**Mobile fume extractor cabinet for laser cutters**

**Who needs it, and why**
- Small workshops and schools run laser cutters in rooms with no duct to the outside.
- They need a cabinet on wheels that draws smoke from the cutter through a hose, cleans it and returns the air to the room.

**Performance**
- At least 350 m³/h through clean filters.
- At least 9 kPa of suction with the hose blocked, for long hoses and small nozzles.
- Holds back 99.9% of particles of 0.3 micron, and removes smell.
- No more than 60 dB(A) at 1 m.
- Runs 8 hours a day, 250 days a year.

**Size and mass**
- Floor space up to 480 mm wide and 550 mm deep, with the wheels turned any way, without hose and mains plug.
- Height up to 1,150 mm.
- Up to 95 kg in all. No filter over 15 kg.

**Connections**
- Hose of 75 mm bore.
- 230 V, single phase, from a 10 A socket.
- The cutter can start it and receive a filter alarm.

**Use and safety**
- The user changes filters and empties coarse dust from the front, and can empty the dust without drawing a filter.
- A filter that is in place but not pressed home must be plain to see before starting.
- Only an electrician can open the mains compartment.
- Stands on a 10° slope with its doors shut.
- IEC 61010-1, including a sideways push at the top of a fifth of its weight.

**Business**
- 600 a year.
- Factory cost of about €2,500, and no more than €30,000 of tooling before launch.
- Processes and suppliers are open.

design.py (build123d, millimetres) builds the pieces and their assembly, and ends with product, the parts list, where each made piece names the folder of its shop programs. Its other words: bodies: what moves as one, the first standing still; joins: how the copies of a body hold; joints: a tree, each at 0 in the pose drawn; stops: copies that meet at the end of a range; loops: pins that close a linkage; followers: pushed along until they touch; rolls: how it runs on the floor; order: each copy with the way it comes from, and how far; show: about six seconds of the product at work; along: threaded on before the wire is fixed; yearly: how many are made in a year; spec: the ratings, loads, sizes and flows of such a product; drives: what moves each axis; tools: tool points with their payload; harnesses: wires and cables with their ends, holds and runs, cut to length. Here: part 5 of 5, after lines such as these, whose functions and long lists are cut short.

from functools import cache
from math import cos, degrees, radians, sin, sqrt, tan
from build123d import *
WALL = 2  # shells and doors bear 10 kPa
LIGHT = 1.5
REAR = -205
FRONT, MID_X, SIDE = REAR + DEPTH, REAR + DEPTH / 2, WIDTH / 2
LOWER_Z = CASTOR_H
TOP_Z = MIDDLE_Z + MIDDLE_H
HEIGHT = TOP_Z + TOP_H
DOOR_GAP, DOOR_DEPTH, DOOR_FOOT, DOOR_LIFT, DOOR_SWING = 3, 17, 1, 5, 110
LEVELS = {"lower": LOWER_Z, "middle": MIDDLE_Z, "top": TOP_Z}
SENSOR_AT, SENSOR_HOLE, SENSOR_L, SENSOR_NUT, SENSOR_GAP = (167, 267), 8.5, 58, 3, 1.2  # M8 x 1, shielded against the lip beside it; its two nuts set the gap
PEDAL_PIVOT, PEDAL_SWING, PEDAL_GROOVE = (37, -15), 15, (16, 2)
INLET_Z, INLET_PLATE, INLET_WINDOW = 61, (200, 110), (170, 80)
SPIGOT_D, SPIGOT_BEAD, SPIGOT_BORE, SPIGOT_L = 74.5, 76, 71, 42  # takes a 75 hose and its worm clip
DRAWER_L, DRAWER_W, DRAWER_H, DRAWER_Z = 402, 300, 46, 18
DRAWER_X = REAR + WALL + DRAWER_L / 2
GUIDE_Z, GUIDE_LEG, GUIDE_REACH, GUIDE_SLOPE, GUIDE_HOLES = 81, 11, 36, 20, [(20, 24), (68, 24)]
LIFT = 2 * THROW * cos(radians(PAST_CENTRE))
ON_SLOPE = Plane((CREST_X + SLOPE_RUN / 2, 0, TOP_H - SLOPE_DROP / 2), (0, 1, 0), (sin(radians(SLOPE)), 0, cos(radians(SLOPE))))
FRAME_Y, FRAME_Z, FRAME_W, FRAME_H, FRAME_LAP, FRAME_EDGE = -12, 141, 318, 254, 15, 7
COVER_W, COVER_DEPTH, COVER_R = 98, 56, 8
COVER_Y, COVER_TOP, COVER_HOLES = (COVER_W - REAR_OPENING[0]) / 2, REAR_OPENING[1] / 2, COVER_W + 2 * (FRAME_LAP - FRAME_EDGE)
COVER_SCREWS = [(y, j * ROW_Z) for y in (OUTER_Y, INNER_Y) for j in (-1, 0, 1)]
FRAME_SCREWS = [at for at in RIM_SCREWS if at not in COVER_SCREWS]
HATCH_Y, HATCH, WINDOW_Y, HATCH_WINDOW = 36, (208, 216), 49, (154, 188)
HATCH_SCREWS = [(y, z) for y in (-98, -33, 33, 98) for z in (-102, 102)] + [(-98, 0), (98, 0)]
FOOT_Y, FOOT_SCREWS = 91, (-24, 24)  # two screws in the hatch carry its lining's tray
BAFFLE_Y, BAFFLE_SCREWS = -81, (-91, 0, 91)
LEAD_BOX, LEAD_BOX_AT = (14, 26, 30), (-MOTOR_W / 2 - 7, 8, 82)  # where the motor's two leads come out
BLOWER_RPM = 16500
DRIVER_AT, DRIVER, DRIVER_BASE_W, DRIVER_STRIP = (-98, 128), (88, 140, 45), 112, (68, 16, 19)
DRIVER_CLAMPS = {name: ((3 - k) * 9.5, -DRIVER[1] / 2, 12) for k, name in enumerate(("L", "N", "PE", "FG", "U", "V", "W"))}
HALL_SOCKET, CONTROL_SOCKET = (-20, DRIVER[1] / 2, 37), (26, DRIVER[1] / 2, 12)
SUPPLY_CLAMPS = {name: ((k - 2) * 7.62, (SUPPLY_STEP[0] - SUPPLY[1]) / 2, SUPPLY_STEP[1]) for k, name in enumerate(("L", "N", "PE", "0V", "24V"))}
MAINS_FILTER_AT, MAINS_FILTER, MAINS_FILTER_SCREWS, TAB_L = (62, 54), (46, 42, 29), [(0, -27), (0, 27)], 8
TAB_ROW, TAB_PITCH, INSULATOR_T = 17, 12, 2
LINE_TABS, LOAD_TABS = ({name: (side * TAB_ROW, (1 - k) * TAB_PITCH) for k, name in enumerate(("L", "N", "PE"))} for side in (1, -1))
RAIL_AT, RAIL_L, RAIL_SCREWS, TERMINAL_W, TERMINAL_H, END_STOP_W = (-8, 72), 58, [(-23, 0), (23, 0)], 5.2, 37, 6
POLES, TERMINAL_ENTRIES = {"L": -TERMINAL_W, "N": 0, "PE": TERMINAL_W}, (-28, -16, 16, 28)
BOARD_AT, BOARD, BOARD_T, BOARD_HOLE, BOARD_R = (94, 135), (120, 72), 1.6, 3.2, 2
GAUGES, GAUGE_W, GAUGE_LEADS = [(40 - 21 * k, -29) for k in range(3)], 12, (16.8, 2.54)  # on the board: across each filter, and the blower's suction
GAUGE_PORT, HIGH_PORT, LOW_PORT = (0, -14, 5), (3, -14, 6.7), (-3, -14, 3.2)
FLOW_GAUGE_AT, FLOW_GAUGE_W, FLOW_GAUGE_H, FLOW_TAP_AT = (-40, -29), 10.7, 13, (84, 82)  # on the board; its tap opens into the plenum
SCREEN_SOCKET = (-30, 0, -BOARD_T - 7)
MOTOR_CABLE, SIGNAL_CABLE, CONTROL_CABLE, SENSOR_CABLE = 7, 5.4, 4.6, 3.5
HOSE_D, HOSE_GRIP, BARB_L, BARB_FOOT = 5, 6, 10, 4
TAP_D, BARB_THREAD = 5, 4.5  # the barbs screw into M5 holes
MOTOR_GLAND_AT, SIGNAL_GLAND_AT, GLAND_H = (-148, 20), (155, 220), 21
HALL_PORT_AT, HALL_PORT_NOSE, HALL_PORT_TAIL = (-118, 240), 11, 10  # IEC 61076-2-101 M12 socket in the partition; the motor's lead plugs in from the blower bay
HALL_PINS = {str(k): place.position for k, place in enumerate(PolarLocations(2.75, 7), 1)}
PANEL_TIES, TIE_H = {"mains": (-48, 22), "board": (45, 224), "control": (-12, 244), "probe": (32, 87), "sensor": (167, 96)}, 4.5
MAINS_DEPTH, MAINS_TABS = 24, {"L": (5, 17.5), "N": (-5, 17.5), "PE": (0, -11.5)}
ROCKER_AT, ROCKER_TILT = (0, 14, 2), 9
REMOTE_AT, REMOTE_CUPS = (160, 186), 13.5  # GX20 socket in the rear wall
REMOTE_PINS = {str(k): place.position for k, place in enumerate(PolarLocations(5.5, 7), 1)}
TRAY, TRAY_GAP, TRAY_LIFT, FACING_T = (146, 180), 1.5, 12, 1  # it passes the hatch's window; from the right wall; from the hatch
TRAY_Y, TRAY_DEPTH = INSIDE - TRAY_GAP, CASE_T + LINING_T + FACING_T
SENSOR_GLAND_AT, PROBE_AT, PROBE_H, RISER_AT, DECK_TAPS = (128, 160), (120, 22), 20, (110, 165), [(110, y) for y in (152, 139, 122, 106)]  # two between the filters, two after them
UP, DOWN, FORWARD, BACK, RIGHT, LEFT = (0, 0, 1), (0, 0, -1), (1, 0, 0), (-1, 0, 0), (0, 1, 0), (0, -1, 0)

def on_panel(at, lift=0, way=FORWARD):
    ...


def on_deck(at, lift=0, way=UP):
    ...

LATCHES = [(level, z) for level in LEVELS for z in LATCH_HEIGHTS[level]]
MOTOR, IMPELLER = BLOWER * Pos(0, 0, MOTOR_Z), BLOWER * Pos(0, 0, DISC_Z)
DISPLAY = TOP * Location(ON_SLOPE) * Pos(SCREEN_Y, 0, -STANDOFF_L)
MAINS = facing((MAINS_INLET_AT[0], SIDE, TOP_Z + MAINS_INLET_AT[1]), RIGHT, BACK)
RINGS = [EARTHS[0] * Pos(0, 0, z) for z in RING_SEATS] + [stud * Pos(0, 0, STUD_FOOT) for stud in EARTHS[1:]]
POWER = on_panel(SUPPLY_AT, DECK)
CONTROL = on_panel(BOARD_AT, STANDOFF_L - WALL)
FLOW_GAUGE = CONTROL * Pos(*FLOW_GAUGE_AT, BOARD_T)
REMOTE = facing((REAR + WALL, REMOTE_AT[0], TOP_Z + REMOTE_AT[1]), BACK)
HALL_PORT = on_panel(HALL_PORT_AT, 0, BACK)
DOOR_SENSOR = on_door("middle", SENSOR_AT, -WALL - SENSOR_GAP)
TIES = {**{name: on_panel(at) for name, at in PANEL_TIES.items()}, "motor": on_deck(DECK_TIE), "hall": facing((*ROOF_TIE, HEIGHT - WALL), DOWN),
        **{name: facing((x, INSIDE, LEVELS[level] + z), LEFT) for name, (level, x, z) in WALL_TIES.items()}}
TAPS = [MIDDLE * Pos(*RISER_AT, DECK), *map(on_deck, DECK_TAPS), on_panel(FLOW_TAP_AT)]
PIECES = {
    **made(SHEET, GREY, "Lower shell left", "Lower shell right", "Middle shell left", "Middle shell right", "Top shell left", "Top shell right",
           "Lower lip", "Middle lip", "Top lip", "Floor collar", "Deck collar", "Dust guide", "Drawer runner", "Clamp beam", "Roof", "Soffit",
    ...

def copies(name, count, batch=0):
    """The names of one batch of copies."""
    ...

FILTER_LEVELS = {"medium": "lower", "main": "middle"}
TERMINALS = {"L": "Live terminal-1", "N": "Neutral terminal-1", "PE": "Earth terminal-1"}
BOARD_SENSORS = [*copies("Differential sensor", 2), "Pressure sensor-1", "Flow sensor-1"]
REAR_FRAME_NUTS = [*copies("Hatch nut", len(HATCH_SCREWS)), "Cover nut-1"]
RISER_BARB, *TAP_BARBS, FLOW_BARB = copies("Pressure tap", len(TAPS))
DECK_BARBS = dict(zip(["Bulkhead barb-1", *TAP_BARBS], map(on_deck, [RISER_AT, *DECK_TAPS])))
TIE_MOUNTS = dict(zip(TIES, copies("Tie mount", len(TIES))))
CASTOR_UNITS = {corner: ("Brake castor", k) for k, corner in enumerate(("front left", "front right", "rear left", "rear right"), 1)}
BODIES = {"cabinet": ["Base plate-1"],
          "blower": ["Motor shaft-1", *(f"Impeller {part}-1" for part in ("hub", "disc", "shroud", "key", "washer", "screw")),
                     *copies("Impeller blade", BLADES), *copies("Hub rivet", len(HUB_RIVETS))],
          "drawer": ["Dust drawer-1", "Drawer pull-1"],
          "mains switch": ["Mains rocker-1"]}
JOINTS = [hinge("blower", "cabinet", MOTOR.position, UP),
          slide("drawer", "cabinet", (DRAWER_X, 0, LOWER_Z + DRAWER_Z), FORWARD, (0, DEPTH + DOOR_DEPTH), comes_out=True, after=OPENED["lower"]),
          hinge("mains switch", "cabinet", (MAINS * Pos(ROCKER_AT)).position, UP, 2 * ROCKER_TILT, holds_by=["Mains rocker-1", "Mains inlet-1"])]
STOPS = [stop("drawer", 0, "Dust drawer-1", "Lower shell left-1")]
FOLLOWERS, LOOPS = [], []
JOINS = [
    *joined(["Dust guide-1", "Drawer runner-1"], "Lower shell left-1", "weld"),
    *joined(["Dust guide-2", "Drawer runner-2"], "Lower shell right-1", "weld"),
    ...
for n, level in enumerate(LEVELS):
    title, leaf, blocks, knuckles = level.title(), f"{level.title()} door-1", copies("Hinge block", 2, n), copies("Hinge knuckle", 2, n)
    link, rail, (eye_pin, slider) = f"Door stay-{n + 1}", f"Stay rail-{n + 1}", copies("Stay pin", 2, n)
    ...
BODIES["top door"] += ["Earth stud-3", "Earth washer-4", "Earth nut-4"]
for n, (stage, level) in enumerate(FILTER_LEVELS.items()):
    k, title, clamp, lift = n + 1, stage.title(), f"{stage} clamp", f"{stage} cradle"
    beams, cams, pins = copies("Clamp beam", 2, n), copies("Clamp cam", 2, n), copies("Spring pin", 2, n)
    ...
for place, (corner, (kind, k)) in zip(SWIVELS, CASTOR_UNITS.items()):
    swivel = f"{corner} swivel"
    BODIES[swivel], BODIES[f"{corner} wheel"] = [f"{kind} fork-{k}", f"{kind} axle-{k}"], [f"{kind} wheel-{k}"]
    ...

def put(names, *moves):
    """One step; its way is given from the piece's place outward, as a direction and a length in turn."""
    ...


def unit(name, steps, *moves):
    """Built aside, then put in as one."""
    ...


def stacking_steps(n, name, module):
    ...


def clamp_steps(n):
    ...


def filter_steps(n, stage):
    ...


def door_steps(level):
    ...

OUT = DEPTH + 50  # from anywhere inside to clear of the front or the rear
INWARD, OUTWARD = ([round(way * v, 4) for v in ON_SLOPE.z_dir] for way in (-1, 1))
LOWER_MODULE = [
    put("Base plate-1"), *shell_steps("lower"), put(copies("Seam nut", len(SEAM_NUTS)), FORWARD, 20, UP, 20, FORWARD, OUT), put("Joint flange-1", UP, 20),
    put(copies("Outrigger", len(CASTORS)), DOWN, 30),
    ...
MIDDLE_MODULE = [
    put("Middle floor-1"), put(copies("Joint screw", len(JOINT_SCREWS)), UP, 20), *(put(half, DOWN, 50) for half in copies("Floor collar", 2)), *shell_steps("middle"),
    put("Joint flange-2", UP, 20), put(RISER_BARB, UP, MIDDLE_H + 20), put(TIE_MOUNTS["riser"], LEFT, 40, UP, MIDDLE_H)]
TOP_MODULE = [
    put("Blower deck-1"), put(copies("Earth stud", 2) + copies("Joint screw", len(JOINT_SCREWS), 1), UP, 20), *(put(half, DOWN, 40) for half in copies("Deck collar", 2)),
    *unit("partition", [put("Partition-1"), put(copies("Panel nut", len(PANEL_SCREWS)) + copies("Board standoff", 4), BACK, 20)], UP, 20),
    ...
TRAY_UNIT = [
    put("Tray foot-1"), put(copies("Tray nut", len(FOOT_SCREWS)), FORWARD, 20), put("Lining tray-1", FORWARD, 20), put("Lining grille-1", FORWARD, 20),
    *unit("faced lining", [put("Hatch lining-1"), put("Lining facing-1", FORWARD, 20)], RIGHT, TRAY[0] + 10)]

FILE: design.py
REAR_CLOSURE = [
    *unit("rear frame", [put("Rear frame-1"), put(REAR_FRAME_NUTS, FORWARD, 20),
                         *unit("baffle", [put("Sound baffle-1"), put(copies("Baffle nut", len(BAFFLE_SCREWS)), FORWARD, 60)], FORWARD, 20),
                         put(copies("Baffle screw", len(BAFFLE_SCREWS)), BACK, 20)], BACK, 100),
    put("Cover washer-1", BACK, 70), put(copies("Frame screw", len(FRAME_SCREWS)), BACK, 70),
    *unit("hatch", [put("Service hatch-1"), *unit("lining tray", TRAY_UNIT, FORWARD, 20), put(copies("Tray screw", len(FOOT_SCREWS)), BACK, 20)],
          BACK, 3, LEFT, TRAY_Y - TRAY[0] / 2 - FRAME_Y - WINDOW_Y, BACK, 70),  # the tray goes in at the window, and slides behind the frame
    put("Cover washer-2", BACK, 70), put(copies("Hatch screw", len(HATCH_SCREWS)), BACK, 70),
    put("Outlet cover-1", BACK, 70), put("Cover washer-3", BACK, 70), put(copies("Cover screw", len(COVER_SCREWS)), BACK, 70)]

ORDER = [
    *LOWER_MODULE, *stacking_steps(0, "middle module", MIDDLE_MODULE), *clamp_steps(1), *stacking_steps(1, "top module", TOP_MODULE),
    *unit("door sensor", [put("Door sensor-1"), put("Sensor nut-1", FORWARD, 30)], FORWARD, 70), put("Sensor nut-2", BACK, 50, DOWN, 40, LEFT, 100, FORWARD, 120),
    *REAR_CLOSURE, *unit("drawer", [put("Dust drawer-1"), put("Drawer pull-1", UP, 60)], FORWARD, OUT),
    *(step for n, stage in enumerate(FILTER_LEVELS) for step in filter_steps(n, stage)),
    *(step for level in reversed(LEVELS) for step in door_steps(level))]


# ---------------------------------------------------------------- wiring and hoses

def xyz(place, point=(0, 0, 0)):
    return [round(v, 2) for v in (place * Pos(*point)).position]


def end(on, by, at, out, **more):
    return {"on": on, "by": by, "at": at, "out": list(out), **more}


def poles(on, by, place, points, names, out, **more):
    """The ends of several wires on one unit."""
    pins = {name: xyz(place, points[name]) for name in names.split()}
    return end(on, by, [round(sum(axis) / len(pins), 2) for axis in zip(*pins.values())], out, pins=pins, **more)


def at_inlet(names):
    return poles("Mains inlet-1", "spade 4.8", MAINS * Pos(0, 0, -MAINS_DEPTH - TAB_L), MAINS_TABS, names, LEFT)


def at_filter(on, tabs, names="L N"):
    return poles(on, "spade 6.3", on_panel(MAINS_FILTER_AT, MAINS_FILTER[2] + INSULATOR_T + TAB_L), tabs, names, FORWARD)


def at_rail(entry):
    """One entry of each of the three terminals."""
    return {name: end(block, "ferrule", xyz(on_panel(RAIL_AT, TERMINAL_H), (POLES[name], TERMINAL_ENTRIES[entry])), FORWARD) for name, block in TERMINALS.items()}


def at_driver(names):
    return poles("Driver terminal strip-1", "ferrule", on_panel(DRIVER_AT), DRIVER_CLAMPS, names, DOWN)


def at_supply(names):
    return poles("Supply terminal strip-1", "fork M3", POWER, SUPPLY_CLAMPS, names, DOWN, row=list(FORWARD))


def at_stud(stud, seat, out):
    return end(f"Earth stud-{stud}", "ring M4", xyz(RINGS[seat]), out)


def at_board(ref, **more):
    return {"board": "Control board-1", "ref": ref, **more}


def tie(name, d, along):
    return {"tie": TIE_MOUNTS[name], "at": xyz(TIES[name], (0, 0, TIE_H + d / 2)), "along": list(along)}


def gripped(gland, place, along):
    return {"by": gland, "at": xyz(place, (0, 0, GLAND_H / 2)), "along": list(along)}


def rail_wires(unit_end, names, size, amps=0):
    """From a unit to the terminals of the same names."""
    return [[FILTERED[name], f"{unit_end}.{name}", f"{name}.1", f"{size} mm2 {MAINS_COLOURS[name]}", amps * (name != "PE")] for name in names.split()]


def in_turn(nets, colours, amps=0.02):
    """Cores that join like pins, from pin 1 on."""
    return [[net, str(k), str(k), colour, amps] for k, (net, colour) in enumerate(zip(nets.split(), colours.split()), 1)]


def cable(kind, d, a, b, cores=None):
    return [{"kind": kind, "d": d, "from": a, "to": b, **({"cores": cores} if cores else {})}]


def harness(name, after, ends, *runs, **more):
    return {"name": name, "after": after, "ends": ends, "runs": list(runs), **more}


def hose(name, after, lower, upper, *way, **more):
    return harness(name, after, {"lower": lower, "upper": upper}, ["lower", *way, "upper"], cables=cable("PU hose", HOSE_D, "lower", "upper"), **more)


def on_barb(name, place, out=UP):
    return end(name, "fitting", xyz(place, (0, 0, BARB_FOOT + BARB_L - HOSE_GRIP)), out)


WIRED, EARTH_WIRE, JACKET = "Mains inlet screw-2", "1.5 mm2 green-yellow", 35
MAINS_COLOURS, FILTERED = {"L": "brown", "N": "blue", "PE": "green-yellow"}, {"L": "L1", "N": "N1", "PE": "PE"}
DRIVER_AMPS, SUPPLY_AMPS, MOTOR_AMPS = 4.8, 0.4, 3
MAINS_AMPS = DRIVER_AMPS + SUPPLY_AMPS
DIN_47100 = "white brown green yellow grey pink blue"
MOTOR_CORES = [*in_turn("U V W", "brown black grey", MOTOR_AMPS), ["PE", "4", "4", "green-yellow", 0]]
HALL_CORES = in_turn("HALL_5V HALL_0V HALL_U HALL_V HALL_W THERMAL_1 THERMAL_2", DIN_47100)
SENSOR_PORTS = [(BOARD_SENSORS[k], xyz(CONTROL * Pos(*GAUGES[k], BOARD_T) * Pos(0, HOSE_GRIP), port))
                for k, port in ((0, HIGH_PORT), (0, LOW_PORT), (1, HIGH_PORT), (1, LOW_PORT), (2, GAUGE_PORT))]

POWER_WIRING = [
    harness("Inlet leads", WIRED, {"inlet": at_inlet("L N"), "filter": at_filter("Tab insulator-1", LINE_TABS)},
            ["inlet", 82, [170, 100, 834], "filter"],
            wires=[[net, f"inlet.{net}", f"filter.{net}", f"1.5 mm2 {MAINS_COLOURS[net]}", MAINS_AMPS] for net in ("L", "N")]),
    harness("Inlet earth", WIRED, {"inlet": at_inlet("PE"), "stud": at_stud(1, 0, BACK)},
            ["inlet", 70, [138, 116, 795], "stud"], wires=[["PE", "inlet.PE", "stud.1", EARTH_WIRE]]),
    harness("Rail earth", "Earth nut-1", {"stud": at_stud(1, 1, LEFT), "rail": at_rail(1)["PE"]},
            {"via": ["stud", 165, [160, 20, 775], [160, 10, 822], "rail"], "dressed": True}, wires=[["PE", "stud.1", "rail.1", EARTH_WIRE]]),
    harness("Filter leads", WIRED, {"filter": at_filter("Tab insulator-2", LOAD_TABS), "can": at_filter("Mains filter-1", LINE_TABS, "PE"), **at_rail(2)},
            *([pole, 50 - round(y), "fork"] for pole, y in POLES.items()), ["fork", 42, "filter"], ["fork", 85, [174, 60, 815], "can"],
            holds={"fork": {"at": [172, 20, 842], "along": [0, 1, -0.5]}},
            wires=rail_wires("filter", "L N", 1.5, MAINS_AMPS) + rail_wires("can", "PE", 1.5)),
    harness("Driver feed", WIRED, {**at_rail(0), "driver": at_driver("L N PE")},
            *([pole, 92 + round(y / 2), [155, y - 14, 790], "tie"] for pole, y in POLES.items()), ["tie", 50, "driver"], holds={"tie": tie("mains", 6.5, LEFT)},
            wires=rail_wires("driver", "L N PE", 1.5, DRIVER_AMPS)),
    harness("Supply feed", WIRED, {**at_rail(3), "supply": at_supply("L N PE")},
            *([pole, 32, "fork"] for pole in POLES), ["fork", 48, "supply"], holds={"fork": {"at": [148, -10, 890], "along": [-1, -0.3, 0.5]}},
            wires=rail_wires("supply", "L N PE", 0.75, SUPPLY_AMPS)),
    harness("Motor cable", "@blower",
            {"motor": end("Motor case-1", "lead", xyz(MOTOR * Pos(LEAD_BOX_AT), (0, -LEAD_BOX[1] / 2)), LEFT),
             "strip": {"by": "strip", "at": xyz(on_panel(MOTOR_GLAND_AT, JACKET - WALL - GLAND_H / 2)), "along": list(FORWARD)}, "driver": at_driver("FG U V W")},
            ["motor", 280, [-72, -100, 895], [-68, -140, 840], [-35, -148, 785], "tie", 66, "gland", JACKET, "strip", 70, [130, -124, 792], "driver"],
            holds={"tie": tie("motor", MOTOR_CABLE, FORWARD), "gland": gripped("Motor gland-1", on_panel(MOTOR_GLAND_AT, -WALL, BACK), FORWARD)},
            cables=cable("4x0.75 screened 600 V cable", MOTOR_CABLE, "motor", "strip", MOTOR_CORES),
            wires=[[net, f"strip.{k}", "driver.FG" if net == "PE" else f"driver.{net}", f"0.75 mm2 600 V {colour}", amps] for net, k, _, colour, amps in MOTOR_CORES]),
    harness("Door earth", "Earth nut-2", {"deck": at_stud(2, 2, RIGHT), "door": at_stud(3, 3, LEFT)},
            ["deck", 145, [168, -95, 790], [175, -130, 808], "door"], wires=[["PE", "deck.1", "door.1", f"{EARTH_WIRE} flex"]]),
]

SIGNAL_WIRING = [
    harness("Board feed", WIRED, {"supply": at_supply("0V 24V"), "board": at_board("J1")}, {"via": ["supply", 90, [130, 15, 896], "board"], "cover": "sleeve"},
            wires=[["VIN", "supply.24V", "board.1", "0.5 mm2 red", 0.5], ["GND", "supply.0V", "board.2", "0.5 mm2 black", 0.5]]),
    harness("Driver control", WIRED,
            {"board": at_board("J2"), "driver": end("Motor driver-1", "JST XH 6", xyz(on_panel(DRIVER_AT), CONTROL_SOCKET), UP, row=list(RIGHT))},
            ["board", 105, [136, 82, 950], [116, 74, 984], "near", 62, "far", 95, [112, -62, 1000], "driver"],
            holds={"near": tie("board", CONTROL_CABLE, LEFT), "far": tie("control", CONTROL_CABLE, LEFT)},
            cables=cable("6x0.14 cable", CONTROL_CABLE, "board", "driver", in_turn("SPEED GND TACH FAULT RUN GND", DIN_47100))),
    harness("Screen lead", WIRED, {"board": at_board("J3"), "screen": end("Screen board-1", "JST XH 4", xyz(DISPLAY, SCREEN_SOCKET), INWARD, row=xyz(Pos(ON_SLOPE.y_dir)))},
            {"via": ["board", 80, "screen"], "cover": "twisted"},
            wires=[["+5V", "board.1", "screen.1", "AWG24 red", 0.3], ["SCREEN_RX", "board.2", "screen.2", "AWG24 yellow"],
                   ["SCREEN_TX", "board.3", "screen.3", "AWG24 white"], ["GND", "board.4", "screen.4", "AWG24 black", 0.3]]),
    harness("Hall cable", "@blower",
            {"motor": end("Motor case-1", "lead", xyz(MOTOR * Pos(LEAD_BOX_AT), (0, 0, LEAD_BOX[2] / 2)), UP),
             "socket": end("Hall socket-1", "M12 8", xyz(HALL_PORT, (0, 0, HALL_PORT_NOSE)), BACK)},
            ["motor", 165, [-76, -65, 1000], "tie", 96, "socket"], holds={"tie": tie("hall", SIGNAL_CABLE, FORWARD)},
            cables=cable("7x0.14 screened cable", SIGNAL_CABLE, "motor", "socket", HALL_CORES)),
    harness("Hall link", WIRED,  # the socket's own leads, which get their plug on the bench
            {"socket": poles("Hall socket-1", "lead", HALL_PORT * Pos(0, 0, -HALL_PORT_TAIL), HALL_PINS, " ".join(HALL_PINS), FORWARD),
             "driver": end("Motor driver-1", "pluggable 3.81 8", xyz(on_panel(DRIVER_AT), HALL_SOCKET), UP, row=list(RIGHT))},
            ["socket", 75, [135, -138, 1002], "driver"],
            wires=[[net, f"socket.{a}", f"driver.{b}", f"0.25 mm2 {colour}", amps] for net, a, b, colour, amps in HALL_CORES]),
    harness("Remote cable", WIRED,
            {"socket": poles("Remote socket-1", "solder", REMOTE * Pos(0, 0, -REMOTE_CUPS), REMOTE_PINS, " ".join(REMOTE_PINS), FORWARD),
             "board": at_board("J4", fitted_in_place=True)},
            ["socket", 73, "near", 132, [-55, 162, 954], "far", 94, "gland", 150, [157, 138, 958], "board"],
            holds={"near": tie("socket", SIGNAL_CABLE, FORWARD), "far": tie("remote", SIGNAL_CABLE, FORWARD),
                   "gland": gripped("Signal gland-1", on_panel(SIGNAL_GLAND_AT, -WALL, BACK), FORWARD)},
            cables=cable("7x0.14 screened cable", SIGNAL_CABLE, "socket", "board", in_turn("START_N START_P ALARM_E ALARM_C RS485_B RS485_A GND", DIN_47100))),
    harness("Probe lead", WIRED, {"probe": end("Climate probe-1", "lead", xyz(on_deck(PROBE_AT, PROBE_H)), UP), "board": at_board("J6")},
            ["probe", 70, "tie", 100, [135, 28, 880], "board"], holds={"tie": tie("probe", SENSOR_CABLE, UP)},
            cables=cable("4x0.08 cable", SENSOR_CABLE, "probe", "board", in_turn("+3V3 SDA SCL GND", "red green yellow black"))),
    harness("Door sensor lead", "Sensor nut-2",
            {"sensor": end("Door sensor-1", "lead", xyz(DOOR_SENSOR, (0, 0, -SENSOR_L)), BACK), "board": at_board("J5", fitted_in_place=True)},
            ["sensor", 55, "gland", 90, "tie", 80, [140, 165, 895], "board"],
            holds={"gland": gripped("Sensor gland-1", on_deck(SENSOR_GLAND_AT), UP), "tie": tie("sensor", SENSOR_CABLE, UP)},
            cables=cable("3x0.14 cable", SENSOR_CABLE, "sensor", "board", in_turn("+24V DOOR GND", "brown black blue"))),
]

HOSES = [hose("Riser hose", "@top module", on_barb(RISER_BARB, TAPS[0]), end("Bulkhead barb-1", "fitting", xyz(on_deck(RISER_AT, HOSE_GRIP - BARB_L - BARB_THREAD)), DOWN),
              140, "tie", 141, holds={"tie": tie("riser", HOSE_D, UP)}),
         *(hose(f"Pressure hose {k}", WIRED, on_barb(*barb), end(sensor, "fitting", port, DOWN), length)
           for k, (barb, (sensor, port), length) in enumerate(zip(DECK_BARBS.items(), SENSOR_PORTS, (94, 92, 92, 89, 90)), 1)),
         hose("Flow hose", WIRED, on_barb(FLOW_BARB, TAPS[-1], FORWARD), end("Flow sensor-1", "fitting", xyz(FLOW_GAUGE, (0, 0, FLOW_GAUGE_H - HOSE_GRIP)), FORWARD), 68)]


# ---------------------------------------------------------------- product

SUCTION = 0.1  # bar, with the inlet shut
AIR_IN = [REAR - SPIGOT_L / 2, 0, LOWER_Z + INLET_Z]

# Electrics
#   230 V, 5.2 A: inlet, fuse and two-pole switch > mains filter > rail terminals > motor driver (4.8 A) and power supply (0.4 A)
#   310 V, three phases of 3 A: motor driver > motor; the cable's screen is earthed in the partition's gland
#   Hall sensors and thermal switch, 5 V: motor > M12 plug > socket in the partition, whose shell earths the screen > driver
#   24 V: power supply > control board > door sensor, climate probe (3.3 V) and screen (5 V, 0.3 A)
#   Signals: board > driver (run, 0-10 V) and back (speed, fault); rear socket > board (remote start, filter alarm, RS-485)
#   Filters: hoses from both sides of each > its own differential sensor on the board, zeroed at rest; a third sensor reads the blower's suction
#   Flow: a hose from the plenum > a fourth sensor; the loss of silencer and outlet rises with the square of the flow, and is the measure for holding it steady
#   Interlock: the door sensor feeds the run signal, so the blower coasts to a stop when the middle door opens; a filter door shuts only on a locked clamp
#   Touch: the top door takes the electrician's key alone; behind it all mains terminals are covered or recessed, and the spades fully insulated
#   The board starts the blower, holds the flow and warns only with its firmware, which is not part of this design
#   Earth: inlet > stud on the deck > rail terminal > filter, supply, driver and motor; a strap earths the top door,
#     serrated washers and nuts the rear covers and the lower modules; the two filter doors have no mains behind them, and no strap
product = {
    "name": "mobile fume extractor",
    "yearly": 600,
    "pieces": PIECES,
    "bodies": BODIES,
    "joins": JOINS,
    "joints": JOINTS,
    "stops": STOPS,
    "loops": LOOPS,
    "followers": FOLLOWERS,
    "drives": [{"joint": "blower", "by": ["Motor case-1", "Motor shaft-1"], "rated": 0.64, "peak": 1.3, "speed": 6 * BLOWER_RPM, "brake": False}],
    "tools": [{"on": "Dust drawer-1", "at": [DRAWER_X, 0, LOWER_Z + DRAWER_Z + LIGHT], "payload_kg": 3}],  # a drawer full of dust
    "rolls": {"along": [1, 0, 0], "wheels": [[f"{corner} wheel", f"{kind} wheel-{k}"] for corner, (kind, k) in CASTOR_UNITS.items()]},
    "order": ORDER,
    "harnesses": POWER_WIRING + SIGNAL_WIRING + HOSES,
    "show": [{"move": {"roll": 150}, "seconds": 0.8},
             {"move": {"mains switch": 2 * ROCKER_TILT, **{f"{corner} brake": PEDAL_SWING for corner in CASTOR_UNITS}}, "seconds": 0.3},
             {"move": {"blower": 1800}, "seconds": 1.2, "steady": True},
             {"move": {"mains switch": 0, **{f"latch {k + 1}": 90 for k in range(len(LATCHES))}}, "seconds": 0.5},
             {"move": {f"{level} door": DOOR_SWING for level in LEVELS}, "seconds": 1.2},
             {"move": {"medium clamp": 180, "main clamp": 180}, "seconds": 1},
             {"move": {"main filter": 220, "medium filter": 250, "drawer": 280}, "seconds": 1.2}],
    "spec": {
        "grams": 86000,
        "size": [None, None, HEIGHT],
        "volts": 230,
        "watts": 1100,
        "mates": [["Motor plate-1", "IEC 71 B14 input"]],
        "flows": [{"of": "air", "bar": -SUCTION, "in": AIR_IN, "out": [REAR - COVER_DEPTH / 2, FRAME_Y + COVER_Y, TOP_Z + FRAME_Z - COVER_TOP]},  # through the media
                  {"of": "air", "bar": -SUCTION, "in": AIR_IN, "out": [MID_X, 0, LOWER_Z + GUIDE_Z], "bore": SPIGOT_BORE}],
        "work": [{"drive": f"{stage} clamp", "by": "hand", "out": f"{stage} cradle", "travel": round(LIFT, 1), "newtons": 480} for stage in FILTER_LEVELS],
        "loads": [{"joint": "blower", "newton_metres": 1.3}, {"on": "Inlet spigot-1", "newtons": 100}, {"in": "Lower shell left-1", "bar": SUCTION}],
    },
}
